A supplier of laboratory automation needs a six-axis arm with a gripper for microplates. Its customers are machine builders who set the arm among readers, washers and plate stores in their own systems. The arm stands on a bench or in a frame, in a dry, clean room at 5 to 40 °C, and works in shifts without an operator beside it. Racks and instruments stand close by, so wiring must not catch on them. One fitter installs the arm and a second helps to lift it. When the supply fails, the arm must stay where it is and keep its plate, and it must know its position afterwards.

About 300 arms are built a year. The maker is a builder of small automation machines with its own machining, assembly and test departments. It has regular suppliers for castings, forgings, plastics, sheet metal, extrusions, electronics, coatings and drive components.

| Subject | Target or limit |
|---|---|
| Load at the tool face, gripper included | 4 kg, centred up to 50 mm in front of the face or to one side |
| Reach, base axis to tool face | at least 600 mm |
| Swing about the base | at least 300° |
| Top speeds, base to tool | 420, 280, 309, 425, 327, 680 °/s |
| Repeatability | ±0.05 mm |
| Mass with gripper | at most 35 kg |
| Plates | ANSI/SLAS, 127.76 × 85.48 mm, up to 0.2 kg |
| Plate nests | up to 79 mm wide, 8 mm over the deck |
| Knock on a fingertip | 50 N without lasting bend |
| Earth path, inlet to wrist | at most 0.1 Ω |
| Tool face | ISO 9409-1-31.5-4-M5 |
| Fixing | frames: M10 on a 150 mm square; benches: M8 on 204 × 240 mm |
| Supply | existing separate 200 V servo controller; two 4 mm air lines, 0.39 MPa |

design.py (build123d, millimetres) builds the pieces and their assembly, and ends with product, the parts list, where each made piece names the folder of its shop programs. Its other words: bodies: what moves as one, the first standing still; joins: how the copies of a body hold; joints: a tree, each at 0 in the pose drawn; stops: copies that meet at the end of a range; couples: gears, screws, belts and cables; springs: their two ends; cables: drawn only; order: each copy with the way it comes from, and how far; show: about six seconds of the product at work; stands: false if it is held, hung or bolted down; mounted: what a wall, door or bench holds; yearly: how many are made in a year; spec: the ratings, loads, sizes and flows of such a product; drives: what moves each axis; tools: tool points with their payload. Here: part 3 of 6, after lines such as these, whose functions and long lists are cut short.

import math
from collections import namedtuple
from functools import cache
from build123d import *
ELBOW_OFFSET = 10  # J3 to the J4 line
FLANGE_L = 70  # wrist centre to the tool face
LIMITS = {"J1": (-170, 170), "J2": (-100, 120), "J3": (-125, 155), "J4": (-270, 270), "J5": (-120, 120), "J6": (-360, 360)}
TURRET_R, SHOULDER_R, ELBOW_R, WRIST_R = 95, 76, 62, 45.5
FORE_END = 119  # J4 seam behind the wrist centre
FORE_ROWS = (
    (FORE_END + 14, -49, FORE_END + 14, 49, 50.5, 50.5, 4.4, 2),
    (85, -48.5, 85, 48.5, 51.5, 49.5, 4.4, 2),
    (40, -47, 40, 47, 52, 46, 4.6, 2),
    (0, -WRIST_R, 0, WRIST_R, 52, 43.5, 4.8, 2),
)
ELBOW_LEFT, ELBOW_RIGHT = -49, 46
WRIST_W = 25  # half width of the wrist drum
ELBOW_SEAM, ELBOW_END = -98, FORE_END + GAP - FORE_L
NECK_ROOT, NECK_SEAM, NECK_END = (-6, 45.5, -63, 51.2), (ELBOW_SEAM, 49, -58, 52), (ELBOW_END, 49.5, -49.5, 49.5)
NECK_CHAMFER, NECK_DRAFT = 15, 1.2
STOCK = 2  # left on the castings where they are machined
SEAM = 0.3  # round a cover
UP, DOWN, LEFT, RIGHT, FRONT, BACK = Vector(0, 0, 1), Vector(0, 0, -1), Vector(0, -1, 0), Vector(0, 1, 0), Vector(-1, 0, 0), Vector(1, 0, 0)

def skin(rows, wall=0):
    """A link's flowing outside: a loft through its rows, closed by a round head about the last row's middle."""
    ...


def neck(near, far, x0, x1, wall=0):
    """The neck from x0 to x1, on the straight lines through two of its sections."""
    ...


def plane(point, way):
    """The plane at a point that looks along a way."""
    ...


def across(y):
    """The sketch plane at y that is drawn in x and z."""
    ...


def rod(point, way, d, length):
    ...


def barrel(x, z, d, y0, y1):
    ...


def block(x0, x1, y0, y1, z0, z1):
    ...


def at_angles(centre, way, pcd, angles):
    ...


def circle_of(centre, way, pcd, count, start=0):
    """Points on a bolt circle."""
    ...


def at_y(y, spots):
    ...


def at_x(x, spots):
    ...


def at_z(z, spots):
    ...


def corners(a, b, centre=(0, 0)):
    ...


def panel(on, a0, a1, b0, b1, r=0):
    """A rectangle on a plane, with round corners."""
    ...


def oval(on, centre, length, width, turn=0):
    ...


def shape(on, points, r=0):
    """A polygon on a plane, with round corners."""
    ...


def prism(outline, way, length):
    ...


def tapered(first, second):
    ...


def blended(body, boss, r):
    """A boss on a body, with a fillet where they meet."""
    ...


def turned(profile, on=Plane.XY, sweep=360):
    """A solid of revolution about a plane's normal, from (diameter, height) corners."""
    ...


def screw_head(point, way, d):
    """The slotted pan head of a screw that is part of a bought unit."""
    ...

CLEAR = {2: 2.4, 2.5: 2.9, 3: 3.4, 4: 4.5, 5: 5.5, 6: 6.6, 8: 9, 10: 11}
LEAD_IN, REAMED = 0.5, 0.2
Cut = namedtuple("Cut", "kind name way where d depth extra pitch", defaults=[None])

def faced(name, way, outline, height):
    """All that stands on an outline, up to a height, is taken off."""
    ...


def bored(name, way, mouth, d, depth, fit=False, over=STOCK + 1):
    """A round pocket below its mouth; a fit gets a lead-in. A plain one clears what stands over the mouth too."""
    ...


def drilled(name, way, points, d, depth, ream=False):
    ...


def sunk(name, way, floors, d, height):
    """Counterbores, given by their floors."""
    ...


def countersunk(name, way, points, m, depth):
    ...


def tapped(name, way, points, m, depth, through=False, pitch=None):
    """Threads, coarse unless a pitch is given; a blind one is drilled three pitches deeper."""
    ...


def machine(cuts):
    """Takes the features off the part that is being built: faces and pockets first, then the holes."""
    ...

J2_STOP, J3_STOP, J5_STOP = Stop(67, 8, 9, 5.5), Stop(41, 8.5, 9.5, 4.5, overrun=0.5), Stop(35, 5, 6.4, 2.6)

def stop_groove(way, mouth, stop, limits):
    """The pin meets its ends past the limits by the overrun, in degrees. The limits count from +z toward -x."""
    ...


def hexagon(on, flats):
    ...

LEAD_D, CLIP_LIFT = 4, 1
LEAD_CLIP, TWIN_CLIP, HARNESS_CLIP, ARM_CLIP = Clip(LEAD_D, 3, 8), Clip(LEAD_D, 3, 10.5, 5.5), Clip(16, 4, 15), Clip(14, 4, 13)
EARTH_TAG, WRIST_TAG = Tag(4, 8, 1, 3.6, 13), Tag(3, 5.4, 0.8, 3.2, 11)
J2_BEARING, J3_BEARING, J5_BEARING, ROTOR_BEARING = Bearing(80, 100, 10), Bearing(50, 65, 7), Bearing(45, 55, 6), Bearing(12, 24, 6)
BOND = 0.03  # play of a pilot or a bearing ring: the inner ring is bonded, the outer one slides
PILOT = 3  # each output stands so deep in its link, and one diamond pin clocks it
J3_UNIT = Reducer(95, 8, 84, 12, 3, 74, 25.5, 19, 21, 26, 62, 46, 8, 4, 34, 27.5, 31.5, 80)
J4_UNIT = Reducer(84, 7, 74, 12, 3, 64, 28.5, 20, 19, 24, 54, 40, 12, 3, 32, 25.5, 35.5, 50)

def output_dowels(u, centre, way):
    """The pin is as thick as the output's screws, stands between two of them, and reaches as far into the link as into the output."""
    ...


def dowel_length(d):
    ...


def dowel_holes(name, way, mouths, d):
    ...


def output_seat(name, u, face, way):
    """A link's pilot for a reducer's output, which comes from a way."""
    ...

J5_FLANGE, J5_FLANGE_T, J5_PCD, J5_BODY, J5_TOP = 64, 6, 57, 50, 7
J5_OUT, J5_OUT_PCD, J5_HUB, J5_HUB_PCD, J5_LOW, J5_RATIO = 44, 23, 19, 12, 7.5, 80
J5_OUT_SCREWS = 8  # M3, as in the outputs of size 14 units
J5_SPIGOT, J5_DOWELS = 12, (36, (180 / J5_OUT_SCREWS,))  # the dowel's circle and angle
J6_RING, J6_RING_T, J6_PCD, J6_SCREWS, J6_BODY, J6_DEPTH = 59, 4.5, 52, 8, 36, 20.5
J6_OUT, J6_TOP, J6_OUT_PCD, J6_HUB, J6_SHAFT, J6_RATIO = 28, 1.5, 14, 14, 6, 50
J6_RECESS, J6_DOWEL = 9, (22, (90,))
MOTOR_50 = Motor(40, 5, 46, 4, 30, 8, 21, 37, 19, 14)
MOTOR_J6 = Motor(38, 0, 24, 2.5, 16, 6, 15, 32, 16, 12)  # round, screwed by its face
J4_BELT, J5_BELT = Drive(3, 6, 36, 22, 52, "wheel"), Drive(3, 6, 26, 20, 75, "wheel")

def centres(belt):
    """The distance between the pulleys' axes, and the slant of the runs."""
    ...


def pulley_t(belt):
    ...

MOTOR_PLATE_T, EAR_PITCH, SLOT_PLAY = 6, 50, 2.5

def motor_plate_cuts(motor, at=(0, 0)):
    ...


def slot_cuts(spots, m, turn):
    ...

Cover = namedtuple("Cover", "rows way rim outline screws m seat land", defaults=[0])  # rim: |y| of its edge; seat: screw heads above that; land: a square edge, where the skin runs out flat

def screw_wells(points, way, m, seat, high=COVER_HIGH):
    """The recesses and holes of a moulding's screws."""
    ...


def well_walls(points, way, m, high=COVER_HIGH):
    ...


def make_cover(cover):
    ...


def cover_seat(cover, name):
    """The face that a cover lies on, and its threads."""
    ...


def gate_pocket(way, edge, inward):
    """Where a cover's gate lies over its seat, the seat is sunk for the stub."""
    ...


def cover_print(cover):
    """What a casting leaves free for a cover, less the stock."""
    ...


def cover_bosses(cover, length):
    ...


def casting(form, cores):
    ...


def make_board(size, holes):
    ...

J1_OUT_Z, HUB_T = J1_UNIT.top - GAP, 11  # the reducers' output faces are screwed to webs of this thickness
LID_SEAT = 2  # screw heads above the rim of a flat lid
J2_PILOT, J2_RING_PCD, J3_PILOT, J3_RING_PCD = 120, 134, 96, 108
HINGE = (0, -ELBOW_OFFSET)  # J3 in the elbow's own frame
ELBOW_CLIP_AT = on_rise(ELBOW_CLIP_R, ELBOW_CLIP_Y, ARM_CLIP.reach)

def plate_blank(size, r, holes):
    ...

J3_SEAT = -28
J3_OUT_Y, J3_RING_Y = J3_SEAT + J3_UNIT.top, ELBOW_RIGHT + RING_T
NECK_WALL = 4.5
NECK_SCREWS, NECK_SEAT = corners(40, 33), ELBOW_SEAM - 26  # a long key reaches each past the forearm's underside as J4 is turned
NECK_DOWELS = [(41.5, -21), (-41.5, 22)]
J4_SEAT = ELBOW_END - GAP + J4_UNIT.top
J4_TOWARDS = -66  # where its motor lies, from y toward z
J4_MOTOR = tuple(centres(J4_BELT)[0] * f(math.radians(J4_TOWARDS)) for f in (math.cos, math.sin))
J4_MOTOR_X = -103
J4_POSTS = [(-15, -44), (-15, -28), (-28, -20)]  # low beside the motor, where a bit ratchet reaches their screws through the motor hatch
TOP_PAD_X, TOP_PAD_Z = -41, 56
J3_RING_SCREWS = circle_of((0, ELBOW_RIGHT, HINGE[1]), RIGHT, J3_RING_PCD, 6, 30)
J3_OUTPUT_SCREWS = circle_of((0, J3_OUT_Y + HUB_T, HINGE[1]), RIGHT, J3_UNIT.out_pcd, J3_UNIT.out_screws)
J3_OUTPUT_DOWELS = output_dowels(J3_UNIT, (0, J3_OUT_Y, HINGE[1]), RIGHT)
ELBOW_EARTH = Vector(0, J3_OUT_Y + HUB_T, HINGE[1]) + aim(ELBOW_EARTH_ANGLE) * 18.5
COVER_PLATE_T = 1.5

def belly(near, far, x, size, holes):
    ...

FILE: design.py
BELT_HATCH = belly(NECK_SEAM, NECK_END, -138, (63, 58), corners(25.5, 24))
MOTOR_HATCH = belly(NECK_ROOT, NECK_SEAM, -67, (52, 56), corners(21, 23.5))


def belly_screws(hatch, lift=0):
    return [hatch.seat.from_local_coords((*spot, lift)) for spot in hatch.holes]


def belly_window(hatch, *sides):
    return prism(panel(hatch.seat.offset(-7), *sides), hatch.way, 12)


def belly_cuts(hatch, thread, through):
    a, b = (side / 2 + SEAM for side in hatch.size)
    return [faced("hatch seat", hatch.way, panel(hatch.seat, -a, a, -b, b, 5.3), 3), tapped("hatch screws", hatch.way, belly_screws(hatch), 3, thread, through)]


@cache
def elbow_form():
    near, far = (oval(Plane.XY.offset(z), (TOP_PAD_X, 0), 34 + grow, 12 + grow, 90) for z, grow in ((49, 2), (TOP_PAD_Z + STOCK, 0)))
    drum = barrel(*HINGE, 2 * ELBOW_R, ELBOW_LEFT - STOCK, ELBOW_RIGHT + STOCK)
    return blended(blended(neck(NECK_ROOT, NECK_SEAM, NECK_ROOT[0], ELBOW_SEAM - STOCK), drum, 4), tapered(near, far), 3)


@cache
def elbow_cores():
    floor = J3_SEAT + J3_UNIT.thick + 4.5  # clear of the reducer's screws
    with BuildPart() as room:
        add(neck(NECK_ROOT, NECK_SEAM, -25, ELBOW_SEAM - 6, NECK_WALL))
        add(barrel(*HINGE, 2 * (ELBOW_R - NECK_WALL), -20, ELBOW_RIGHT - 4))
        add([barrel(*HINGE, 121, -60, floor + 5), barrel(*HINGE, 87, -60, J3_OUT_Y + 4), barrel(*HINGE, 60, -60, J3_OUT_Y + HUB_T + STOCK)], mode=Mode.SUBTRACT)
        add([barrel(p.X, p.Z, 10, ELBOW_RIGHT - 12, 55) for p in J3_RING_SCREWS] + [rod((ELBOW_SEAM - 8, y, z), BACK, 10, 24) for y, z in NECK_SCREWS], mode=Mode.SUBTRACT)
        add([barrel(*HINGE, 121, ELBOW_RIGHT - 4.5, 55), prism(oval(Plane.XY.offset(44), (TOP_PAD_X, 0), 32, 11, 90), UP, 10)], mode=Mode.SUBTRACT)
        add([rod((ELBOW_SEAM - 8, y, z), BACK, 10, 18) for y, z in NECK_DOWELS] + [rod(ELBOW_CLIP_AT + RIGHT * STOCK, LEFT, 11, 30)], mode=Mode.SUBTRACT)
        add(barrel(*HINGE, J3_PILOT - 2 * STOCK, 30, 52))
        add([rod(p, -MOTOR_HATCH.way, 8, 4) for p in belly_screws(MOTOR_HATCH)], mode=Mode.SUBTRACT)
        add([belly_window(MOTOR_HATCH, -22, 22, -18, 18, 4), belly_window(MOTOR_HATCH, -15.5, 15.5, -24.5, 24.5, 4)])
    pilot, face = J3_UNIT.out - 2 * STOCK, J3_OUT_Y - STOCK
    pocket = turned([(0, -56), (110, -56), (110, floor), (74, floor), (74, face - PILOT), (pilot, face - PILOT), (pilot, face), (25, face), (25, 6), (0, 6)], plane((0, 0, HINGE[1]), RIGHT))
    return [room.part, pocket]


ELBOW_CUTS = [
    bored("drum face", LEFT, (0, ELBOW_LEFT, HINGE[1]), 2 * ELBOW_R + 4, 0),
    bored("room for J3", LEFT, (0, -16, HINGE[1]), J3_UNIT.body + 4, J3_OUT_Y - PILOT + 16),
    output_seat("J3", J3_UNIT, (0, J3_OUT_Y, HINGE[1]), LEFT),
    dowel_holes("J3 dowel", LEFT, J3_OUTPUT_DOWELS, J3_UNIT.out_m),
    bored("shaft relief", LEFT, (0, J3_OUT_Y, HINGE[1]), J3_UNIT.shaft + 3, HUB_T + STOCK + 1),
    bored("drum face", RIGHT, (0, ELBOW_RIGHT, HINGE[1]), 2 * ELBOW_R + 4, 0, over=4),
    bored("ring pilot", RIGHT, (0, ELBOW_RIGHT, HINGE[1]), J3_PILOT, 5, fit=True),
    bored("screw face", RIGHT, (0, J3_OUT_Y + HUB_T, HINGE[1]), 64, 0),
    drilled("J3 output screws", RIGHT, J3_OUTPUT_SCREWS, CLEAR[4], HUB_T),
    tapped("ring screws", RIGHT, J3_RING_SCREWS, 3, 6),
    sunk("clip", RIGHT, [ELBOW_CLIP_AT], 12, STOCK), tapped("clip", RIGHT, [ELBOW_CLIP_AT], 4, 8),
    tapped("earth screw", RIGHT, [ELBOW_EARTH], 4, 7),
    faced("joint face", FRONT, panel(Plane.YZ.offset(ELBOW_SEAM), -72, 72, -82, 76), STOCK + 3),
    tapped("neck screws", FRONT, at_x(ELBOW_SEAM, NECK_SCREWS), 4, 10),
    drilled("neck dowels", FRONT, at_x(ELBOW_SEAM, NECK_DOWELS), 4, dowel_length(4) / 2, ream=True),
    faced("pad", UP, oval(Plane.XY.offset(TOP_PAD_Z), (TOP_PAD_X, 0), 58, 36, 90), STOCK + 1),
    tapped("pad threads", UP, at_z(TOP_PAD_Z, [(TOP_PAD_X, -10), (TOP_PAD_X, 10)]), 4, 6),
    *belly_cuts(MOTOR_HATCH, 4, True),
]


def make_elbow_housing():
    with BuildPart() as housing:
        add(casting(elbow_form(), elbow_cores()))
        machine(ELBOW_CUTS)
    return housing.part


def j4_plate_outline(on, inset=0):
    half = MOTOR_50.square / 2
    right, low, top = J4_MOTOR[0] + half, J4_MOTOR[1] - half, J4_MOTOR[1] + half
    with BuildSketch(on) as outline:
        Polygon((-22, low), (right, low), (right, top), (-35, top), (-35, -25), align=None)
        fillet(outline.vertices(), 4)
        if inset:
            offset(amount=-inset)
    return outline.sketch.face()


# Two spare cable clamps are stuck on the neck's top and right side, which both taper
TOP_SLOPE, SIDE_SLOPE = ((NECK_END[k] - NECK_SEAM[k]) / (NECK_SEAM[0] - NECK_END[0]) for k in (3, 1))
SIDE_LEAN, TOP_CLAMP_AT, SIDE_CLAMP_AT = math.tan(math.radians(NECK_DRAFT)), (-115, -17.5), (-137, -23)
TOP_CLAMP = plane((*TOP_CLAMP_AT, NECK_SEAM[3] + (ELBOW_SEAM - TOP_CLAMP_AT[0]) * TOP_SLOPE), Vector(TOP_SLOPE, 0, 1).normalized())
SIDE_CLAMP = plane((SIDE_CLAMP_AT[0], NECK_SEAM[1] + (ELBOW_SEAM - SIDE_CLAMP_AT[0]) * SIDE_SLOPE + (SIDE_CLAMP_AT[1] + ELBOW_OFFSET) * SIDE_LEAN, SIDE_CLAMP_AT[1]),
                   Vector(SIDE_SLOPE, 1, -SIDE_LEAN).normalized())


@cache
def neck_form():
    return neck(NECK_SEAM, NECK_END, ELBOW_SEAM + STOCK, ELBOW_END - STOCK)


@cache
def neck_cores():
    plate, pad = J4_MOTOR_X - MOTOR_PLATE_T, prism(panel(BELT_HATCH.seat.offset(-5), -33, 31, -31, 31, 4), BELT_HATCH.way, 5)
    with BuildPart() as room:
        add(neck(NECK_SEAM, NECK_END, ELBOW_SEAM + 6, J4_SEAT + 9, NECK_WALL))
        add([rod((NECK_SEAT - STOCK, y, z), BACK, 10, 40) for y, z in NECK_SCREWS] + [rod((ELBOW_SEAM - 11, y, z), BACK, 10, 20) for y, z in NECK_DOWELS], mode=Mode.SUBTRACT)
        add([prism(oval(Plane.YZ.offset(plate + STOCK), (y + math.copysign(15, y), z), 40, 10), FRONT, 12) for y, z in J4_POSTS], mode=Mode.SUBTRACT)
        add(pad, mode=Mode.SUBTRACT)
        add(belly_window(BELT_HATCH, -17, 18, -18, 18, 6))
    return [room.part, neck(NECK_SEAM, NECK_END, J4_SEAT - STOCK, ELBOW_END - 6, NECK_WALL).cut(pad), rod((J4_SEAT - 4, 0, 0), BACK, 60, 16)]


J4_FLANGE_SCREWS = circle_of((J4_SEAT, 0, 0), FRONT, J4_UNIT.pcd, J4_UNIT.screws)
NECK_CUTS = [
    faced("joint face", BACK, panel(Plane.YZ.offset(ELBOW_SEAM), -72, 72, -82, 76), STOCK + 3),
    faced("motor posts", BACK, j4_plate_outline(Plane.YZ.offset(J4_MOTOR_X - MOTOR_PLATE_T), -1.2), STOCK + 0.5),
    tapped("motor plate screws", BACK, at_x(J4_MOTOR_X - MOTOR_PLATE_T, J4_POSTS), 4, 10, through=True),
    drilled("neck screws", BACK, at_x(ELBOW_SEAM, NECK_SCREWS), CLEAR[4], ELBOW_SEAM - NECK_SEAT + STOCK),
    dowel_holes("neck dowels", BACK, at_x(ELBOW_SEAM, NECK_DOWELS), 4),
    faced("end face", FRONT, panel(Plane.YZ.offset(ELBOW_END), -72, 72, -72, 72), STOCK + 3),
    bored("J4 flange face", FRONT, (ELBOW_END, 0, 0), J4_UNIT.flange + 2, J4_SEAT - ELBOW_END),
    bored("J4 reducer seat", FRONT, (J4_SEAT, 0, 0), J4_UNIT.body, 10, fit=True),
    sunk("ways to the neck screws", FRONT, at_x(NECK_SEAT, NECK_SCREWS), 8, NECK_SEAT - ELBOW_END),
    tapped("J4 reducer screws", FRONT, J4_FLANGE_SCREWS, J4_UNIT.m, 9, through=True),
    *belly_cuts(BELT_HATCH, 6.2, False),
]


def make_elbow_neck():
    with BuildPart() as front:
        add(casting(neck_form(), neck_cores()))
        machine(NECK_CUTS)
    return front.part


J4_PLATE_CUTS = [*motor_plate_cuts(MOTOR_50, J4_MOTOR), *slot_cuts(J4_POSTS, 4, J4_TOWARDS)]


def make_j4_motor_plate():
    with BuildPart() as plate:
        extrude(j4_plate_outline(Plane.XY), amount=MOTOR_PLATE_T)
        machine(J4_PLATE_CUTS)
    return plate.part


def make_cover_plate(blank):
    with BuildPart() as sheet:
        extrude(blank, amount=COVER_PLATE_T)
    return sheet.part


def hatch_blank(hatch):
    return plate_blank(hatch.size, 5, hatch.holes)


def make_belt_hatch():
    return make_cover_plate(hatch_blank(BELT_HATCH))


def make_motor_hatch():
    return make_cover_plate(hatch_blank(MOTOR_HATCH))


# ---------------------------------------------------------------- forearm, J5 and J6
FORE_WALL, FORE_BACK = 4.5, 8  # its walls and the one on the J4 output
# The cheeks are milled inside where the drum runs between them, and notched at both edges where J6's ring swings in
FORK_HALF, FORK_WIDE, FORK_STEP = WRIST_W + 1.3, 30.5, 44  # between the cheeks at the drum, in the notches and behind it; where the milled faces end
NOTCH_X, NOTCH_Z, MILL_R = 2, 31, 5.2  # where the notches begin; the corner that their mill leaves
FORK_END, FORK_UNDER = [(52.5, 27), (58, 37), (73, 60)], [(52.5, -27), (58, -36), (88, -56)]  # the underside is cut back further, for the tool
TOOL_RELIEF = [(64, -56), (66, -44.5), (74, -44.5), (88, -56)]  # in the cheeks' lower edges
J5_SEAT, J5_BEARING_Y = -WRIST_W - J5_TOP, WRIST_W + 2.5
J5_PULLEY_Y = J5_SEAT - J5_LOW - pulley_t(J5_BELT) / 2
J5_MOTOR_X, J5_MOTOR_Y = centres(J5_BELT)[0], -27
J5_EARS = [(J5_MOTOR_X, way * EAR_PITCH / 2) for way in (-1, 1)]
J5_WINDOW = (22, 20.7)  # half length and half height of the milled way for its motor
WINDOW_SIZE, WINDOW_HOLES = (50, 48), corners(20.5, 19.5)  # the way to the J4 output screws
FORE_TOP, FORE_ROOF = 47, 41.5
PLUG_AT, CLIP_AT, CLIP_SPACER = (104, -20), (104, 18), 6
WRIST_CLIP_AT, COLLAR_D = (36, 12.7), 64  # the clip of J6's leads, and the collar round the J4 output
PLUG_SCREWS, AIR_PORTS, VALVE_SCREWS = corners(7.5, 7.5, PLUG_AT), [(x, y) for x in (77, 87) for y in (-1, 8, 17)], [(82, -8), (82, 24)]
J4_TUBE_D, J4_TUBE_BORE, J4_TUBE_L, J4_TUBE_PCD, TUBE_FLANGE_T = 17, 14, 87, 24, 2
PORT_D, PORT_TOP, AIR_INLETS = 7, FORE_TOP + 0.6, [(100, -3.5), (100, 3.5)]  # the ports of the valve block stand through the roof


FORE_COVER_END = FORE_END - 2.5


def fore_cover_outline(on, inset):
    return panel(on, -70, FORE_COVER_END - inset, -75, 75)


def fore_gate(cover):
    return Vector(FORE_COVER_END, cover.way.Y * cover.rim, 0)


LEFT_FORE_COVER = Cover(FORE_ROWS, LEFT, 41, fore_cover_outline, ((-28, -24), (-28, 24), (110, -38), (110, 38)), 3, 3)
RIGHT_FORE_COVER = Cover(FORE_ROWS, RIGHT, 35, fore_cover_outline, ((-27, -24.5), (-27, 24.5), (110, -39), (110, 39)), 3, 3)
FORE_EARTH = Vector(65, RIGHT_FORE_COVER.rim, 32)  # on a boss under the right cover


def fork_room(half, wall=0):
    under = [(x + wall, z + wall * (k > 0) / 2) for k, (x, z) in enumerate(FORK_UNDER)]
    return prism(shape(across(-half), [(-60, -60), (under[-1][0], -60), *under[::-1], *[(x + wall, z) for x, z in FORK_END], (-60, 60)]), RIGHT, 2 * half)


def j5_motor_window(inset=0):
    a, b = (half - inset for half in J5_WINDOW)
    return panel(across(J5_MOTOR_Y + 8), J5_MOTOR_X - a, J5_MOTOR_X + a, -b, b, MILL_R)


@cache
def forearm_form():
    return (skin(FORE_ROWS) & block(-60, FORE_END + STOCK, -70, 70, -70, 70)).fuse(rod((FORE_END, 0, 0), BACK, COLLAR_D + 2 * STOCK, PILOT + STOCK))


@cache
def forearm_cores():
    with BuildPart() as fork:
        add([fork_room(FORK_WIDE), prism(shape(across(-FORK_WIDE - 2), TOOL_RELIEF), RIGHT, 2 * FORK_WIDE + 4)])
        for way in (-1, 1):
            add(block(-70, FORK_STEP, way * (FORK_HALF - STOCK), way * 40, -70, 70), mode=Mode.SUBTRACT)
    with BuildPart() as room:
        add(skin(FORE_ROWS, FORE_WALL))
        add([fork_room(FORK_WIDE + FORE_WALL, FORE_WALL), block(FORE_END - FORE_BACK, 150, -60, 60, -60, 60), block(60, 120, -34, 29, FORE_ROOF, 60)], mode=Mode.SUBTRACT)
        add([block(50, 93, J5_MOTOR_Y + 2, J5_MOTOR_Y + 7, -60, 60), rod((FORE_END - FORE_BACK - STOCK, 0, 0), BACK, 46, 2 * STOCK)], mode=Mode.SUBTRACT)
        add([barrel(x, z, 12, J5_MOTOR_Y - STOCK, J5_MOTOR_Y + 7) for x, z in J5_EARS] + cover_bosses(LEFT_FORE_COVER, 11) + cover_bosses(RIGHT_FORE_COVER, 11), mode=Mode.SUBTRACT)
        add(rod(FORE_EARTH + RIGHT * STOCK, LEFT, 10, 12), mode=Mode.SUBTRACT)
        add(prism(j5_motor_window(STOCK), LEFT, 11))
        add(block(J5_MOTOR_X - J5_WINDOW[0], J5_MOTOR_X, J5_MOTOR_Y + 8, FORK_WIDE + FORE_WALL, -15, 15))  # room beside the motor's case
    return [fork.part, room.part, cover_print(LEFT_FORE_COVER), cover_print(RIGHT_FORE_COVER),
            barrel(0, 0, J5_BODY - 2 * STOCK, -20, -45), barrel(0, 0, J5_BEARING.outside - 2 * STOCK, 20, 45), rod((45, 0, 0), BACK, 47.5, 15)]


J4_OUTPUT_SCREWS = circle_of((FORE_END - FORE_BACK, 0, 0), FRONT, J4_UNIT.out_pcd, J4_UNIT.out_screws)
J4_TUBE_SCREWS = circle_of((FORE_END - FORE_BACK, 0, 0), FRONT, J4_TUBE_PCD, 2)
J5_FLANGE_SCREWS = circle_of((0, J5_SEAT, 0), LEFT, J5_PCD, 8)
J4_OUTPUT_DOWELS = output_dowels(J4_UNIT, (FORE_END, 0, 0), FRONT)
J5_STOP_AT = Vector(J5_STOP.r, RIGHT_FORE_COVER.rim, 0)
J5_STOP_PRESS = 0.02  # only its fit holds the stop pin in the cheek, so its hole is reamed under size, to P7
WINDOW_SCREWS = at_x(FORK_END[0][0], WINDOW_HOLES)


def seam_face():
    with BuildSketch(Plane.YZ.offset(FORE_END)) as outline:
        Rectangle(150, 144)
        Circle(COLLAR_D / 2, mode=Mode.SUBTRACT)
    return outline.sketch.face()


FOREARM_CUTS = [
    bored("collar", BACK, (FORE_END + PILOT, 0, 0), COLLAR_D + 8, 0),
    faced("seam", BACK, seam_face(), PILOT + STOCK + 1),
    output_seat("J4", J4_UNIT, (FORE_END, 0, 0), BACK),
    dowel_holes("J4 dowel", BACK, J4_OUTPUT_DOWELS, J4_UNIT.out_m),
    bored("shaft relief", BACK, (FORE_END, 0, 0), J4_UNIT.shaft + 5, 2),
    bored("tube seat", BACK, (FORE_END - 2, 0, 0), J4_TUBE_D, FORE_BACK - 1, fit=True),
    tapped("tube screws", BACK, [p + BACK * (FORE_BACK - 2) for p in J4_TUBE_SCREWS], 2.5, FORE_BACK - 2 + STOCK, through=True),

    drilled("J4 output screws", BACK, [p + BACK * FORE_BACK for p in J4_OUTPUT_SCREWS], CLEAR[3], FORE_BACK + STOCK),
    *cover_seat(LEFT_FORE_COVER, "cover"), gate_pocket(LEFT, fore_gate(LEFT_FORE_COVER), FRONT),
    bored("J5 flange face", LEFT, (0, J5_SEAT, 0), J5_FLANGE + 1, 0, over=10),
    bored("way into the seat", LEFT, (0, J5_SEAT, 0), J5_BODY + 0.6, LEAD_IN, over=0.5),
    faced("motor window", LEFT, j5_motor_window(), 22),
    *[bored("motor pad", LEFT, (x, J5_MOTOR_Y, z), 18, 0) for x, z in J5_EARS],
    tapped("J5 reducer screws", LEFT, J5_FLANGE_SCREWS, 3, -J5_SEAT - FORK_HALF, through=True),
    tapped("J5 motor plate", LEFT, at_y(J5_MOTOR_Y, J5_EARS), 4, 7, through=True),
    *cover_seat(RIGHT_FORE_COVER, "cover"), gate_pocket(RIGHT, fore_gate(RIGHT_FORE_COVER), FRONT),
    bored("bearing seat", RIGHT, (0, RIGHT_FORE_COVER.rim, 0), J5_BEARING.outside + BOND, RIGHT_FORE_COVER.rim - WRIST_W, fit=True),
    bored("J5 reducer seat, in line with it", RIGHT, (0, -FORK_HALF, 0), J5_BODY, 6.5, fit=True),
    drilled("stop pin", RIGHT, [J5_STOP_AT], J5_STOP.d - J5_STOP_PRESS, RIGHT_FORE_COVER.rim - FORK_HALF, ream=True),
    tapped("clip", RIGHT, at_y(RIGHT_FORE_COVER.rim, [WRIST_CLIP_AT]), 3, RIGHT_FORE_COVER.rim - FORK_HALF, through=True),
    tapped("earth screw", RIGHT, [FORE_EARTH], 4, 10, through=True),
    faced("top face", UP, panel(Plane.XY.offset(FORE_TOP), 70, 116, -32, 28, 5.5), 4),
    drilled("user socket", UP, at_z(FORE_TOP, [PLUG_AT]), 12, FORE_TOP - FORE_ROOF),
    drilled("valve screws", UP, at_z(FORE_TOP, VALVE_SCREWS), CLEAR[3], FORE_TOP - FORE_ROOF),
    drilled("air ports", UP, at_z(FORE_TOP, AIR_PORTS), PORT_D + 0.3, FORE_TOP - FORE_ROOF),
    tapped("user socket", UP, at_z(FORE_TOP, [p for p in PLUG_SCREWS if p[0] < PLUG_AT[0]]), 2.5, FORE_TOP - FORE_ROOF, through=True),
    tapped("user socket", UP, at_z(FORE_TOP, [p for p in PLUG_SCREWS if p[0] > PLUG_AT[0]]), 2.5, 6),
    tapped("clip", UP, at_z(FORE_TOP, [CLIP_AT]), 3, FORE_TOP - FORE_ROOF, through=True),
    *[faced("notches for J6's ring", way, panel(Plane.XY.offset(way.Z * NOTCH_Z), NOTCH_X, FORK_STEP + MILL_R, -FORK_WIDE, FORK_WIDE, MILL_R), 18) for way in (UP, DOWN)],
    faced("inner cheeks", FRONT, panel(Plane.YZ.offset(FORK_STEP + 1), -FORK_HALF, FORK_HALF, -64, 64), FORK_STEP + WRIST_R + 2),
    sunk("J4 screw face", FRONT, [Vector(FORE_END - FORE_BACK, 0, 0)], 46.5, STOCK),
    tapped("window screws", FRONT, WINDOW_SCREWS, 3, FORE_WALL + 1),
]


def make_forearm():
    with BuildPart() as forearm:
        add(casting(forearm_form(), forearm_cores()))
        machine(FOREARM_CUTS)
    return forearm.part


def make_left_forearm_cover():
    return make_cover(LEFT_FORE_COVER)


def make_right_forearm_cover():
    return make_cover(RIGHT_FORE_COVER)


def window_plate_blank():
    return plate_blank(WINDOW_SIZE, 4, WINDOW_HOLES)


def make_window_plate():
    return make_cover_plate(window_plate_blank())


# The tube that keeps the harness off J4's spinning bore. Its flange bears on the forearm at z = 0.
J4_TUBE = [(17, -TUBE_FLANGE_T), (32, -TUBE_FLANGE_T), (32, 0), (J4_TUBE_D - 0.1, 0), (J4_TUBE_D - 0.1, J4_TUBE_L - 0.5), (J4_TUBE_D - 0.6, J4_TUBE_L), (J4_TUBE_BORE, J4_TUBE_L), (J4_TUBE_BORE, 1)]
J4_TUBE_CUTS = [drilled("screws", DOWN, circle_of((0, 0, -TUBE_FLANGE_T), DOWN, J4_TUBE_PCD, 2), CLEAR[2.5], TUBE_FLANGE_T),
                Cut("cone", "eased mouth", UP, [UP * J4_TUBE_L], J4_TUBE_BORE, 2, J4_TUBE_BORE + 1.2)]
BUSH_BORE, BUSH_L, BUSH_SUNK = 12, 10, 5  # a slit rubber bush in the tube grips the harness on the forearm's side
# The journal turns with the drum
JOURNAL_BORE, JOURNAL_SPIGOT, JOURNAL_PCD, JOURNAL_GRIP, JOURNAL_RECESS = 27, 31, 37, 5.5, 42
JOURNAL_SHOULDER, JOURNAL_T = J5_BEARING_Y - WRIST_W, J5_BEARING_Y + J5_BEARING.width - WRIST_W
JOURNAL = [(JOURNAL_RECESS, JOURNAL_T), (J5_BEARING.bore - 1, JOURNAL_T), (J5_BEARING.bore - BOND, JOURNAL_T - 0.5), (J5_BEARING.bore - BOND, JOURNAL_SHOULDER),
           (47.5, JOURNAL_SHOULDER), (47.5, 0), (JOURNAL_SPIGOT - BOND, 0), (JOURNAL_SPIGOT - BOND, -3.7), (JOURNAL_SPIGOT - 0.6, -4), (JOURNAL_BORE + 2.4, -4),
           (JOURNAL_BORE + 0.8, -3.3), (JOURNAL_BORE, -2), (JOURNAL_BORE, JOURNAL_GRIP - 1), (JOURNAL_BORE + 2, JOURNAL_GRIP), (JOURNAL_RECESS, JOURNAL_GRIP)]
JOURNAL_SCREWS = circle_of((0, 0, JOURNAL_GRIP), UP, JOURNAL_PCD, 4, 45)
JOURNAL_CUTS = [drilled("screws", UP, JOURNAL_SCREWS, CLEAR[2.5], JOURNAL_GRIP)]
# The lead bracket is a ring whose tongue is bent down into the journal, on J5's axis. J6's leads are tied to it, so that their plugs feel none of J5's travel.
BRACKET_T, BRACKET_RING, TONGUE_W, TONGUE_END = 0.8, (41.6, 30), 8, (11, 2)  # the tongue's end is wider, and keeps the tie on
TONGUE_X, TONGUE_SLANT, TONGUE_L, TIE_AT = 1, 48, 12, 7
TONGUE = Pos(TONGUE_X, 0, BRACKET_T) * Rot(0, -TONGUE_SLANT, 0)  # its upper face, from the bend toward -x
TIE_W, TIE_T, TIE_HEAD = 2.5, 1, (4.7, 5, 3.6)


def bracket_ring():
    """The flat part, with the tongue's root."""
    with BuildSketch() as ring:
        Circle(BRACKET_RING[0] / 2)
        Circle(BRACKET_RING[1] / 2, mode=Mode.SUBTRACT)
        add(panel(Plane.XY, TONGUE_X + 3, JOURNAL_PCD / 2, -TONGUE_W / 2, TONGUE_W / 2))
        with PolarLocations(JOURNAL_PCD / 2, 4, start_angle=45):
            Circle(CLEAR[2.5] / 2, mode=Mode.SUBTRACT)
    return ring.sketch.face()


def make_lead_bracket():
    spot = lambda x, z: tuple((TONGUE * Pos(x, 0, z)).position)[::2]
    inner = (TONGUE_X + BRACKET_T * math.tan(math.radians(TONGUE_SLANT / 2)), 0)
    with BuildPart() as bracket:
        extrude(bracket_ring(), amount=BRACKET_T, dir=UP)
        with BuildSketch(across(TONGUE_W / 2)) as side:
            Polygon((TONGUE_X + 4, 0), (TONGUE_X + 4, BRACKET_T), spot(0, 0), spot(-TONGUE_L, 0), spot(-TONGUE_L, -BRACKET_T), inner, align=None)
            fillet(side.vertices().sort_by_distance((*spot(0, 0), 0))[0], 2 * BRACKET_T)
            fillet(side.vertices().sort_by_distance((*inner, 0))[0], BRACKET_T)
        extrude(amount=TONGUE_W)
        add(TONGUE * block(-TONGUE_L, TONGUE_END[1] - TONGUE_L, -TONGUE_END[0] / 2, TONGUE_END[0] / 2, -BRACKET_T, 0))
    return bracket.part


def make_cable_tie():
    """Drawn closed round the tongue, whose face is z = 0, and the leads on it; its tail is cut off."""
    half = (TWIN_CLIP.d + TWIN_CLIP.wider) / 2
    band = lambda grow: panel(Plane.YZ, -half - grow, half + grow, -BRACKET_T - grow, LEAD_D + grow, 0.7 + grow)
    with BuildPart() as tie:
        extrude(band(TIE_T), amount=TIE_W / 2, both=True)
        with Locations((0, 0, LEAD_D + TIE_HEAD[2] / 2)):
            Box(*TIE_HEAD)
        extrude(band(0), amount=TIE_W, both=True, mode=Mode.SUBTRACT)
    return tie.part


def make_j4_cable_tube():
    with BuildPart() as tube:
        add(turned(J4_TUBE))
        machine(J4_TUBE_CUTS)
    return tube.part


def make_wrist_journal():
    with BuildPart() as journal:
        add(turned(JOURNAL))
        machine(JOURNAL_CUTS)
    return journal.part


DRUM_IN, NECK_BORE, NECK_Z = 19.5, 41, -53  # inside half width; the neck that carries J6
# All that passes the cheeks is milled: the neck flush with the drum, its collar so far back from the cheeks' cast rims, and flat at its sides
RIM_GAP, COLLAR_HALF = 3, 28
COLLAR_TOP = -WRIST_R - RIM_GAP
MOTOR_ROOM, MOTOR_ROOM_TOP = 40.6, 21  # bored round the J6 motor
MOUNT_T, MOUNT_TOP, MOUNT_WEB = 2.5, -28, 3
J6_SEAT = NECK_Z - MOUNT_T
LID_Z, LID_X, LID_HALF, LID_SCREWS = 39, (-23, 20), 19, [(-16.5, 15), (15, -15)]
LID_GATE = Vector(0, LID_HALF, LID_Z)
WRIST_EARTH = Vector(10, 13.8, LID_Z)  # under the lid
J5_OUTPUT_SCREWS = circle_of((0, -MOTOR_ROOM / 2, 0), RIGHT, J5_OUT_PCD, J5_OUT_SCREWS)
J5_OUTPUT_DOWELS = at_angles((0, -WRIST_W, 0), RIGHT, *J5_DOWELS)
J6_RING_SCREWS = circle_of((0, 0, NECK_Z), DOWN, J6_PCD, J6_SCREWS, 22.5)


def lid_outline(z, inset):
    return panel(Plane.XY.offset(z), LID_X[0] + inset, LID_X[1] - inset, inset - LID_HALF, LID_HALF - inset, max(6 - inset, 2))


def plug_window(inset=0):
    return panel(Plane.XY.offset(LID_Z - 6), inset - 21, 11 - inset, inset - 12, 12 - inset, MILL_R - inset)


@cache
def wrist_form():
    sides = [block(-60, 60, way * (WRIST_W + STOCK), way * 50, COLLAR_TOP + STOCK, 60) for way in (-1, 1)]
    return blended(barrel(0, 0, 2 * WRIST_R, -45, 45), rod((0, 0, NECK_Z - STOCK), UP, J6_RING, 25), 6).cut(*sides)


@cache
def wrist_cores():
    with BuildPart() as room:
        add(barrel(0, 0, 2 * (WRIST_R - FORE_WALL), -DRUM_IN, DRUM_IN))
        add(block(-30, 30, -30, 30, LID_Z - 5, 50), mode=Mode.SUBTRACT)
        add([rod((0, 0, -25), DOWN, NECK_BORE - 2 * STOCK, 35), barrel(0, 0, JOURNAL_SPIGOT - 2 * STOCK, 10, 32), prism(plug_window(STOCK), UP, 17)])
    return [room.part]


WRIST_CUTS = [
    *[faced("drum face", way, panel(across(way.Y * WRIST_W), -60, 60, COLLAR_TOP, 60, 10), 6) for way in (LEFT, RIGHT)],
    *[faced("flat on the collar", way, panel(across(way.Y * COLLAR_HALF), -30, 30, NECK_Z - 15, -WRIST_R + 12), STOCK + 4) for way in (LEFT, RIGHT)],
    drilled("J5 dowel", LEFT, J5_OUTPUT_DOWELS, 3, WRIST_W - DRUM_IN, ream=True),
    bored("journal seat", RIGHT, (0, WRIST_W, 0), JOURNAL_SPIGOT, WRIST_W - DRUM_IN + 1, fit=True),
    bored("screw face", RIGHT, (0, -MOTOR_ROOM / 2, 0), JOURNAL_SPIGOT - 0.6, 0),
    drilled("J5 output pilot, in line with the journal's seat", RIGHT, [Vector(0, -MOTOR_ROOM / 2, 0)], J5_SPIGOT, WRIST_W - MOTOR_ROOM / 2, ream=True),
    stop_groove(RIGHT, (0, WRIST_W, 0), J5_STOP, LIMITS["J5"]),
    tapped("journal screws", RIGHT, circle_of((0, WRIST_W, 0), RIGHT, JOURNAL_PCD, 4, 45), 2.5, WRIST_W - DRUM_IN, through=True),
    countersunk("J5 output screws", RIGHT, J5_OUTPUT_SCREWS, 3, WRIST_W - MOTOR_ROOM / 2),
    faced("neck face", DOWN, panel(Plane.XY.offset(NECK_Z), -52, 52, -52, 52), STOCK + 3),
    bored("motor mount's seat", DOWN, (0, 0, NECK_Z), NECK_BORE, MOUNT_TOP - NECK_Z + 1, fit=True),
    bored("motor room", DOWN, (0, 0, MOUNT_TOP), MOTOR_ROOM, MOTOR_ROOM_TOP - MOUNT_TOP, over=0.5),
    tapped("J6 screws", DOWN, J6_RING_SCREWS, 3, 6),
    faced("lid seat", UP, lid_outline(LID_Z, -SEAM), 10), gate_pocket(UP, LID_GATE, LEFT),
    faced("way to J6's plugs", UP, plug_window(), 6),
    tapped("earth screw", UP, [WRIST_EARTH], WRIST_TAG.m, 5, through=True),
    tapped("lid screws", UP, at_z(LID_Z, LID_SCREWS), 2.5, 5, through=True),
]


def make_wrist_drum():
    with BuildPart() as drum:
        add(casting(wrist_form(), wrist_cores()))
        machine(WRIST_CUTS)
    return drum.part


def wrist_lid_outside():
    notch = tapered(*[panel(Plane.XY.offset(LID_Z + z), LID_X[0] - 3, LID_X[0] + 1.6 + grow, -4.5 - grow, 4.5 + grow, 1) for z, grow in ((-1, 0), (4, 0.2))])  # to lift it by
    return (tapered(lid_outline(LID_Z, 0), lid_outline(LID_Z + 10, 0.3)) & barrel(0, 0, 2 * WRIST_R + 0.6, -30, 30)).cut(notch, *screw_wells(at_z(LID_Z, LID_SCREWS), UP, 2.5, LID_SEAT, 10))


def wrist_lid_inside():
    return (tapered(lid_outline(LID_Z - 1, 2), lid_outline(LID_Z + 9, 2.3)) & barrel(0, 0, 2 * WRIST_R - 3.6, -30, 30)).cut(*well_walls(at_z(LID_Z, LID_SCREWS), UP, 2.5, 10))


def make_wrist_lid():
    with BuildPart() as lid:
        add(wrist_lid_outside())
        add(wrist_lid_inside(), mode=Mode.SUBTRACT)
    return lid.part


# The J6 motor's mount is clamped between the neck and the reducer's ring.
J6_MOUNT = [(J6_BODY + 1.03, J6_SEAT), (J6_RING, J6_SEAT), (J6_RING, NECK_Z), (NECK_BORE - 0.04, NECK_Z), (NECK_BORE - 0.04, MOUNT_TOP - 0.5), (NECK_BORE - 1, MOUNT_TOP),
            (MOTOR_J6.spigot + 0.03, MOUNT_TOP), (MOTOR_J6.spigot + 0.03, MOUNT_TOP - MOUNT_WEB), (J6_BODY + 0.03, MOUNT_TOP - MOUNT_WEB), (J6_BODY + 0.03, J6_SEAT + 0.5)]
J6_MOTOR_SCREWS = circle_of((0, 0, MOUNT_TOP - MOUNT_WEB), DOWN, MOTOR_J6.pcd, 4, 45)
J6_MOUNT_CUTS = [drilled("ring screws", UP, circle_of((0, 0, NECK_Z), UP, J6_PCD, J6_SCREWS, 22.5), CLEAR[3], MOUNT_T),
                 drilled("motor screws", UP, [p + UP * MOUNT_WEB for p in J6_MOTOR_SCREWS], CLEAR[2.5], MOUNT_WEB)]


def make_j6_motor_mount():
    with BuildPart() as mount:
        add(turned(J6_MOUNT))
        machine(J6_MOUNT_CUTS)
    return mount.part


# Tool flange to ISO 9409-1-31.5-4-M5: spigot 40 h8, recess 20 H7, dowel hole 5 H7. Its face is z = 0.
FLANGE_D, FLANGE_T, FLANGE_PCD, FLANGE_SEAT = 40, FLANGE_L + J6_SEAT - J6_TOP, 31.5, 8.7
TOOL_FLANGE = [(0, 6), (20, 6), (20, 0.5), (21, 0), (FLANGE_D - 1, 0), (FLANGE_D - 0.02, 0.5), (FLANGE_D - 0.02, FLANGE_T),
               (J6_RECESS - 0.02, FLANGE_T), (J6_RECESS - 0.02, FLANGE_T + PILOT - 0.4), (J6_RECESS - 0.8, FLANGE_T + PILOT), (0, FLANGE_T + PILOT)]
TOOL_SCREWS, TOOL_DOWEL = circle_of((0, 0, 0), DOWN, FLANGE_PCD, 4, 45), Vector(FLANGE_PCD / 2, 0, 0)
J6_OUTPUT_SCREWS = circle_of((0, 0, FLANGE_SEAT), DOWN, J6_OUT_PCD, 6)
J6_OUTPUT_DOWELS = at_angles((0, 0, FLANGE_T), DOWN, *J6_DOWEL)
TOOL_FLANGE_CUTS = [dowel_holes("output dowel", UP, J6_OUTPUT_DOWELS, 3), tapped("tool screws", DOWN, TOOL_SCREWS, 5, 8), drilled("dowel hole", DOWN, [TOOL_DOWEL], 5, 7, ream=True),
                    sunk("output screws", DOWN, J6_OUTPUT_SCREWS, 5, FLANGE_SEAT - 6), drilled("output screws", DOWN, J6_OUTPUT_SCREWS, CLEAR[2.5], FLANGE_T - FLANGE_SEAT)]


def make_tool_flange():
    with BuildPart() as flange:
        add(turned(TOOL_FLANGE))
        machine(TOOL_FLANGE_CUTS)
    return flange.part


PLUG_FLANGE_T, PLUG_H = 3, 21


def make_user_plug():
    """The socket with its angled plug; the lead leaves toward +x."""
    with BuildPart() as plug:
        extrude(panel(Plane.XY, -10, 10, -10, 10, 2), amount=PLUG_FLANGE_T)
        add(turned([(0, -8), (11.5, -8), (11.5, 3), (15, 3), (15, 13), (13, 13), (13, PLUG_H + 4), (9, PLUG_H + 7), (0, PLUG_H + 7)]))
        add(turned([(0, 0), (10, 0), (10, 15), (14, 15), (14, 26), (10, 26), (10, 31), (0, 31)], plane((0, 0, PLUG_H), BACK)))
        extrude(hexagon(plane((26, 0, PLUG_H), BACK), 12), amount=4)  # the gland nut
        add(turned([(14, 8), (16.5, 8.5), (16.5, 13.5), (12, 14.5), (12, 8)]))  # the coupling ring
        add([block(5, 12, -3, 3, 13, PLUG_H - 4), screw_head((9.5, -3, 15), LEFT, 3.5)])  # the elbow's clamp
        with GridLocations(15, 15, 2, 2):
            Hole(CLEAR[2.5] / 2, PLUG_FLANGE_T + 1)
    return plug.part


def make_port_plug():
    with BuildPart() as plug:
        extrude(hexagon(Plane.XY, 7), amount=4)
        add(rod((0, 0, 0), DOWN, 5, 4))
    return plug.part


def make_valve_block():
    """One hose feeds two solenoid valves with two ports each, the other the last two ports."""
    with BuildPart() as valves:
        add(block(71, 93, -12, 28, FORE_ROOF - 8, FORE_ROOF))
        add([block(71, 93, y, y + 10, FORE_ROOF - 19, FORE_ROOF - 8) for y in (-4, 9)])
        add(block(93, 105, -8, 8, FORE_ROOF - 10, FORE_ROOF))
        add([rod(p, UP, PORT_D, PORT_TOP - FORE_ROOF) for p in at_z(FORE_ROOF, AIR_PORTS)])
        add([rod(p, UP, 4, 7) for p in at_z(FORE_ROOF - 10, AIR_INLETS)], mode=Mode.SUBTRACT)
        with Locations(*at_z(FORE_ROOF, VALVE_SCREWS)):
            Hole(1.5, 6)
        with Locations(*at_z(PORT_TOP, AIR_PORTS)):
            Hole(2.5, 5)
    return valves.part


# ---------------------------------------------------------------- gripper, in the tool's frame: the fingers point to -x
ADAPTER_X, ADAPTER_HALF, ADAPTER_Z = (-29, 23), 22.5, (-6, 2)
BODY_X, BODY_HALF, BODY_Z = (-36, 35), 31, (-42, ADAPTER_Z[0])
NOSE_X, NOSE_HALF, NOSE_CHAMFER = -62, 30, 0.6
GRIP_Z = -26  # height of the motor, rail and jaws
BODY_SCREWS, BODY_SEAT = corners(19, 18, (-4, 0)), -16
NOSE_SCREWS, NOSE_SEAT = [(-11, -9.7), (11, -9.7), (24.5, -38.25)], NOSE_X + 3.2
NOSE_M, NOSE_SINK = 2.5, 5.5  # counterbores to DIN 974-1
BACK_SCREWS, BACK_T = corners(28, 14.5, (0, sum(BODY_Z) / 2)), 4
SENSORS, SENSOR_CLAMP_X, SENSOR_PROUD = [(-22.5, -9.7), (22.5, -9.7)], -56, 3
SENSOR_PITCH = 0.5  # M5 x 0.5, the fine thread of inductive sensors to IEC 60947-5-2
MOTOR_WALL, GEARMOTOR_D, GEARMOTOR_L, GEARMOTOR_PCD, GEARMOTOR_BOSS = -31, 22, 53.7, 17, 12
GLAND_AT, GLAND_THREAD = Vector(26.5, BODY_HALF, -19), 6
PROBE_AT, READER_SCREWS, READER_LEAD = (29, -3), [(-6, 0), (10, 0)], (24, 6)
BODY_DOWELS, NOSE_DOWELS = [(0, -16.5), (-24, 8)], [(-26.7, GRIP_Z), (26.7, GRIP_Z)]
GRIPPER_CLAMP_AT = Vector(-6, BODY_HALF, -22)
ADAPTER_CUTS = [
    bored("flange pilot", UP, (0, 0, ADAPTER_Z[1]), FLANGE_D, ADAPTER_Z[1], fit=True),
    drilled("dowel", UP, [TOOL_DOWEL], 5, -ADAPTER_Z[0], ream=True),
    tapped("gripper screws", UP, at_z(ADAPTER_Z[1], BODY_SCREWS), 3, ADAPTER_Z[1] - ADAPTER_Z[0], through=True),
    drilled("gripper dowels", DOWN, at_z(ADAPTER_Z[0], BODY_DOWELS), 3, dowel_length(3) / 2, ream=True),
    countersunk("flange screws", DOWN, [p + UP * ADAPTER_Z[0] for p in TOOL_SCREWS], 5, -ADAPTER_Z[0]),
]


def adapter_outline():
    with BuildSketch(Plane.XY.offset(ADAPTER_Z[0])) as outline:
        add(panel(Plane.XY, *ADAPTER_X, -ADAPTER_HALF, ADAPTER_HALF))
        chamfer(outline.vertices(), 3)
    return outline.sketch.face()


def make_gripper_adapter():
    with BuildPart() as adapter:
        extrude(adapter_outline(), amount=ADAPTER_Z[1] - ADAPTER_Z[0])
        machine(ADAPTER_CUTS)
    return adapter.part


GEARMOTOR_SCREWS = circle_of((BODY_X[0], 0, GRIP_Z), FRONT, GEARMOTOR_PCD, 4, 45)
BOARD_BAY = 20  # the board's room begins here
BODY_CUTS = [
    faced("board room", BACK, panel(Plane.YZ.offset(BOARD_BAY), -25.5, 25.5, -38, -8.5, 5.2), BODY_X[1] - BOARD_BAY),
    bored("motor room", BACK, (BOARD_BAY, 0, GRIP_Z), GEARMOTOR_D + 1.5, BOARD_BAY - MOTOR_WALL, over=0.5),
    tapped("back screws", BACK, at_x(BODY_X[1], BACK_SCREWS), 2.5, 6),
    drilled("sensor leads", BACK, at_x(BOARD_BAY, [(y, z - 2) for y, z in SENSORS]), 4.5, 23),
    *[faced("step", FRONT, panel(Plane.YZ.offset(MOTOR_WALL), *sorted((side * NOSE_HALF, side * 55)), -60, 12), MOTOR_WALL - BODY_X[0]) for side in (-1, 1)],
    bored("motor pilot", FRONT, (BODY_X[0], 0, GRIP_Z), GEARMOTOR_BOSS + 0.05, MOTOR_WALL - BODY_X[0] + 1),
    drilled("sensor leads", FRONT, at_x(BODY_X[0], [(y, z - 2) for y, z in SENSORS]), 4.5, 34),
    drilled("motor screws", FRONT, GEARMOTOR_SCREWS, 2.7, MOTOR_WALL - BODY_X[0]),
    tapped("nose screws", FRONT, at_x(BODY_X[0], NOSE_SCREWS), NOSE_M, 8),
    drilled("nose dowels", FRONT, at_x(BODY_X[0], NOSE_DOWELS), 2.5, dowel_length(2.5) / 2, ream=True),
    dowel_holes("adapter dowels", UP, at_z(BODY_Z[1], BODY_DOWELS), 3),
    sunk("adapter screws", DOWN, at_z(BODY_SEAT, BODY_SCREWS), 6.2, BODY_SEAT - BODY_Z[0]), drilled("adapter screws", DOWN, at_z(BODY_SEAT, BODY_SCREWS), CLEAR[3], BODY_Z[1] - BODY_SEAT),
    tapped("cable gland", RIGHT, [GLAND_AT], 8, GLAND_THREAD, through=True),
    tapped("probe", DOWN, at_z(BODY_Z[0], [PROBE_AT]), 6, 5, through=True),
    drilled("reader's lead", DOWN, at_z(BODY_Z[0], [READER_LEAD]), 3, 4.5),
    tapped("reader screws", DOWN, at_z(BODY_Z[0], READER_SCREWS), 2.5, 4.4, through=True),
]


def body_outline():
    return panel(Plane.YZ.offset(BODY_X[0]), -BODY_HALF, BODY_HALF, *BODY_Z)


def make_gripper_body():
    with BuildPart() as body:
        extrude(body_outline(), amount=BODY_X[1] - BODY_X[0], dir=BACK)
        machine(BODY_CUTS)
    return body.part


RAIL_X, RAIL_H, RAIL_FOOT, SLIDE_X, SLIDE_H, SLIDE_Y = (-57, -50), 9, 7, (-65, -52), 16, (2, 31)
RAIL_SEAT = RAIL_FOOT + 0.1
BRIDGE_X, RAIL_SCREWS, CHANNEL_X = -46, [(-20, GRIP_Z), (20, GRIP_Z)], SLIDE_X[1] + 0.5
RACK_T, MODULE, PINION_TEETH, PINION_X = 4, 0.8, 22, (-45, -40)
RACK_TOP = SLIDE_H / 2 + RACK_T
# Both ends of the stroke are flat on flat: shut, the slides meet each other; open, the racks meet the ends of their ways
JAW_TRAVEL, WAY_Y, WAY_R, WAY_DEEP = (-SLIDE_Y[0], 11), (-19.5, 28.5), 2.2, 13.5
# A spring behind the right rack keeps the jaws on a plate when the power is off
# It slants, so that it passes over the pinion as the nose goes on
SPRING_X, SPRING_ENDS, SPRING_PIN, SPRING_PIN_TOP = -38, [(-26, 12.1), (15.5, 10.7)], 1.5, BODY_X[0] - 0.3  # its ends on the nose and the rack, from the motor's axis
SPRING_D, SPRING_WIRE, SPRING_COILS, SPRING_FREE, SPRING_L = 3.2, 0.4, 72, 34, math.dist(*SPRING_ENDS)
SPRING_TENSION = 0.9  # N, wound in; it pulls with 1.8 N shut and 3.9 N open, soft enough for its hooks to last
SPRING_HOOKS, SPRING_SEATS = at_x(SPRING_X, SPRING_ENDS), at_x(PINION_X[1], SPRING_ENDS)


def rack_way(x, side, relieved):
    """The relief in its outer corner leaves the stop face flat."""
    top = RACK_TOP + 0.6
    with BuildSketch(Plane.YZ.offset(x)) as outline:
        add(panel(Plane.XY, *sorted(side * y for y in WAY_Y), *sorted((GRIP_Z + 6 * side, GRIP_Z + top * side)), WAY_R))
        if relieved:
            with Locations((side * (WAY_Y[1] - WAY_R), GRIP_Z + side * (RACK_TOP - 1))):
                SlotCenterToCenter(2.4, 2 * WAY_R, rotation=90)
    return outline.sketch.face()


NOSE_CUTS = [
    faced("rail channel", FRONT, panel(Plane.YZ.offset(CHANNEL_X), -40, 40, GRIP_Z - SLIDE_H / 2 - 0.5, GRIP_Z + SLIDE_H / 2 + 0.5), CHANNEL_X - NOSE_X),
    faced("rail seat", FRONT, panel(Plane.YZ.offset(RAIL_X[1]), -40, 40, GRIP_Z - RAIL_SEAT / 2, GRIP_Z + RAIL_SEAT / 2), RAIL_X[1] - CHANNEL_X),
    *[faced("rack's way", way, rack_way(x, side, way == BACK), WAY_DEEP) for way, x in ((FRONT, NOSE_X + WAY_DEEP), (BACK, BODY_X[0] - WAY_DEEP)) for side in (-1, 1)],
    faced("spring's room", BACK, panel(Plane.YZ.offset(PINION_X[1]), SPRING_ENDS[0][0] - 2.5, SPRING_ENDS[1][0], GRIP_Z + 6, GRIP_Z + RACK_TOP + 1.8, WAY_R), BODY_X[0] - PINION_X[1]),
    drilled("spring pin", BACK, [SPRING_SEATS[0] + UP * GRIP_Z], SPRING_PIN, PINION_X[1] - SPRING_PIN_TOP + dowel_length(SPRING_PIN)),
    dowel_holes("dowels", BACK, at_x(BODY_X[0], NOSE_DOWELS), 2.5),
    sunk("nose screws", FRONT, at_x(NOSE_SEAT, NOSE_SCREWS), NOSE_SINK, NOSE_SEAT - NOSE_X), drilled("nose screws", FRONT, at_x(NOSE_SEAT, NOSE_SCREWS), CLEAR[NOSE_M], BODY_X[0] - NOSE_SEAT),
    tapped("sensors", FRONT, at_x(NOSE_X, SENSORS), 5, 12, pitch=SENSOR_PITCH), drilled("sensor leads", FRONT, at_x(NOSE_X, SENSORS), CLEAR[3], BODY_X[0] - NOSE_X),
    *[tapped("sensor clamp", way, at_y(way.Y * NOSE_HALF, [(SENSOR_CLAMP_X, SENSORS[0][1])]), 2.5, 5.6, through=True) for way in (LEFT, RIGHT)],
    faced("pinion's room", BACK, panel(Plane.YZ.offset(BRIDGE_X), -23.5, 23.5, GRIP_Z - 7, GRIP_Z + 7, 3.5), BODY_X[0] - BRIDGE_X),
    drilled("rail screws", BACK, at_x(BRIDGE_X, RAIL_SCREWS), CLEAR[2.5], BRIDGE_X - RAIL_X[1]),
]


def nose_outline():
    with BuildSketch(Plane.YZ.offset(NOSE_X)) as outline:
        add(panel(Plane.XY, -NOSE_HALF, NOSE_HALF, *BODY_Z, 1.5))
    return outline.sketch.face()


def make_gripper_nose():
    with BuildPart() as nose:
        extrude(nose_outline(), amount=BODY_X[0] - NOSE_X)
        chamfer(nose.faces().sort_by(Axis.X)[0].edges(), NOSE_CHAMFER)
        machine(NOSE_CUTS)
    return nose.part


DRIVER_SIZE, DRIVER_SCREWS, DRIVER_LIFT, DRIVER_Z = (42, 22), [(-17, 0), (17, 0)], 3, -23.5

GROMMET_AT, GROMMET_HOLE, SIGNAL_D = (0, -26), 6, 3
BACK_THREADS = [tapped("board screws", UP, at_z(BACK_T, [(y, DRIVER_Z) for y, _ in DRIVER_SCREWS]), 2.5, BACK_T, through=True)]


def back_blank():
    with BuildSketch() as blank:
        add(panel(Plane.XY, -BODY_HALF - 0.5, BODY_HALF + 0.5, BODY_Z[0], BODY_Z[1], 2))
        with Locations(*BACK_SCREWS):
            Circle(CLEAR[2.5] / 2, mode=Mode.SUBTRACT)
        with Locations(GROMMET_AT):
            Circle(GROMMET_HOLE / 2, mode=Mode.SUBTRACT)
    return blank.sketch.face()


def make_gripper_back():
    with BuildPart() as back:
        extrude(back_blank(), amount=BACK_T)
        machine(BACK_THREADS)
    return back.part


def make_gland():
    with BuildPart() as gland:
        extrude(hexagon(Plane.XY, 11), amount=3)
        add(turned([(0, -GLAND_THREAD), (8, -GLAND_THREAD), (8, 3), (10, 3), (10, 10), (7, 13), (0, 13)]))
        Hole(LEAD_D / 2)
    return gland.part


def make_grommet():
    with BuildPart() as grommet:
        add(turned([(SIGNAL_D, -1.2), (7.5, -1.2), (9, 0), (GROMMET_HOLE, 0), (GROMMET_HOLE, BACK_T), (9, BACK_T), (7.5, BACK_T + 1.2), (SIGNAL_D, BACK_T + 1.2)]))
    return grommet.part


def make_driver_board():
    return make_board(DRIVER_SIZE, {2.7: DRIVER_SCREWS})


def make_gearmotor():
    """Its face is z = 0."""
    with BuildPart() as case:
        add(turned([(4.1, 2), (GEARMOTOR_BOSS, 2), (GEARMOTOR_BOSS, 0), (GEARMOTOR_D, 0), (GEARMOTOR_D, 1 - GEARMOTOR_L), (GEARMOTOR_D - 2, -GEARMOTOR_L), (0, -GEARMOTOR_L), (0, -8.2), (4.1, -8.2)]))
        with PolarLocations(GEARMOTOR_PCD / 2, 4, start_angle=45):
            Hole(1.25, 4)
    return case.part


def make_gearmotor_shaft():
    with BuildPart() as shaft:
        add(turned([(0, -8), (4, -8), (4, 12), (0, 12)]))
        add(block(1.5, 3, -3, 3, 4, 12), mode=Mode.SUBTRACT)
    return shaft.part


PINION_R = MODULE * PINION_TEETH / 2
PINION_HUB, PINION_HUB_D, BACKLASH = 5, 9.5, 0.06
PINION_BLANK = [(4.02, -PINION_HUB), (PINION_HUB_D, -PINION_HUB), (PINION_HUB_D, 0), (2 * PINION_R + 2 * MODULE, 0), (2 * PINION_R + 2 * MODULE, PINION_X[1] - PINION_X[0]), (4.02, PINION_X[1] - PINION_X[0])]
PINION_CUTS = [tapped("set screw", BACK, [Vector(PINION_HUB_D / 2, 0, -PINION_HUB / 2)], 2, 4, through=True)]


def pinion_outline():
    """Involute teeth of 20 degrees; one points along +x."""
    pressure = math.radians(20)
    base, root, tip = PINION_R * math.cos(pressure), PINION_R - 1.25 * MODULE, PINION_R + MODULE
    roll = lambda r: math.tan(math.acos(min(base / r, 1))) - math.acos(min(base / r, 1))
    half = lambda r: (math.pi * MODULE / 2 - BACKLASH) / (2 * PINION_R) + roll(PINION_R) - roll(r)
    radii = (root, base, (base + PINION_R) / 2, PINION_R, (PINION_R + tip) / 2, tip)
    tooth = [(r, -half(r)) for r in radii] + [(r, half(r)) for r in reversed(radii)]
    return shape(Plane.XY, [(r * math.cos(w + 2 * math.pi * k / PINION_TEETH), r * math.sin(w + 2 * math.pi * k / PINION_TEETH)) for k in range(PINION_TEETH) for r, w in tooth])


def make_pinion():
    with BuildPart() as pinion:
        extrude(pinion_outline(), amount=PINION_X[1] - PINION_X[0])
        add(rod((0, 0, 0), DOWN, PINION_HUB_D, PINION_HUB))
        Hole(2.01)
        machine(PINION_CUTS)
    return pinion.part


# The pieces of the right jaw are drawn about the motor's axis, so that a half turn about x gives the left rack and slide.
RACK_SCREWS, RACK_GAPS = [(-62, 11), (-59.3, 14.3)], range(-6, 4)  # the teeth run on past both stops
RACK_FOOT, RACK_STEP = (-64.5, 8.8), 2.1  # the corner of the foot that lies on the slide, and the step for its screws' heads
RACK_CUTS = [faced("screw step", UP, panel(Plane.XY.offset(RACK_TOP - RACK_STEP), -75, -56.8, -30, 30), RACK_STEP),
             drilled("screws", UP, at_z(RACK_TOP - RACK_STEP, RACK_SCREWS), CLEAR[2], RACK_T - RACK_STEP),
             drilled("spring pin", BACK, SPRING_SEATS[1:], SPRING_PIN, PINION_X[1] - PINION_X[0])]


def rack_outline():
    (front, back), shut, opened = PINION_X, WAY_Y[0] - JAW_TRAVEL[0] + 1, WAY_Y[1] - JAW_TRAVEL[1]
    with BuildSketch(Plane.XY.offset(SLIDE_H / 2)) as outline:
        Polygon(RACK_FOOT, (front, RACK_FOOT[1]), (front, shut), (back, shut), (back, opened), (front, opened), (front - 3, opened - 1), (RACK_FOOT[0], opened - 1), align=None)
        fillet([v for v in outline.vertices() if (v.X, v.Y) in ((front, RACK_FOOT[1]), (front - 3, opened - 1))], 3)
    return outline.sketch.face()
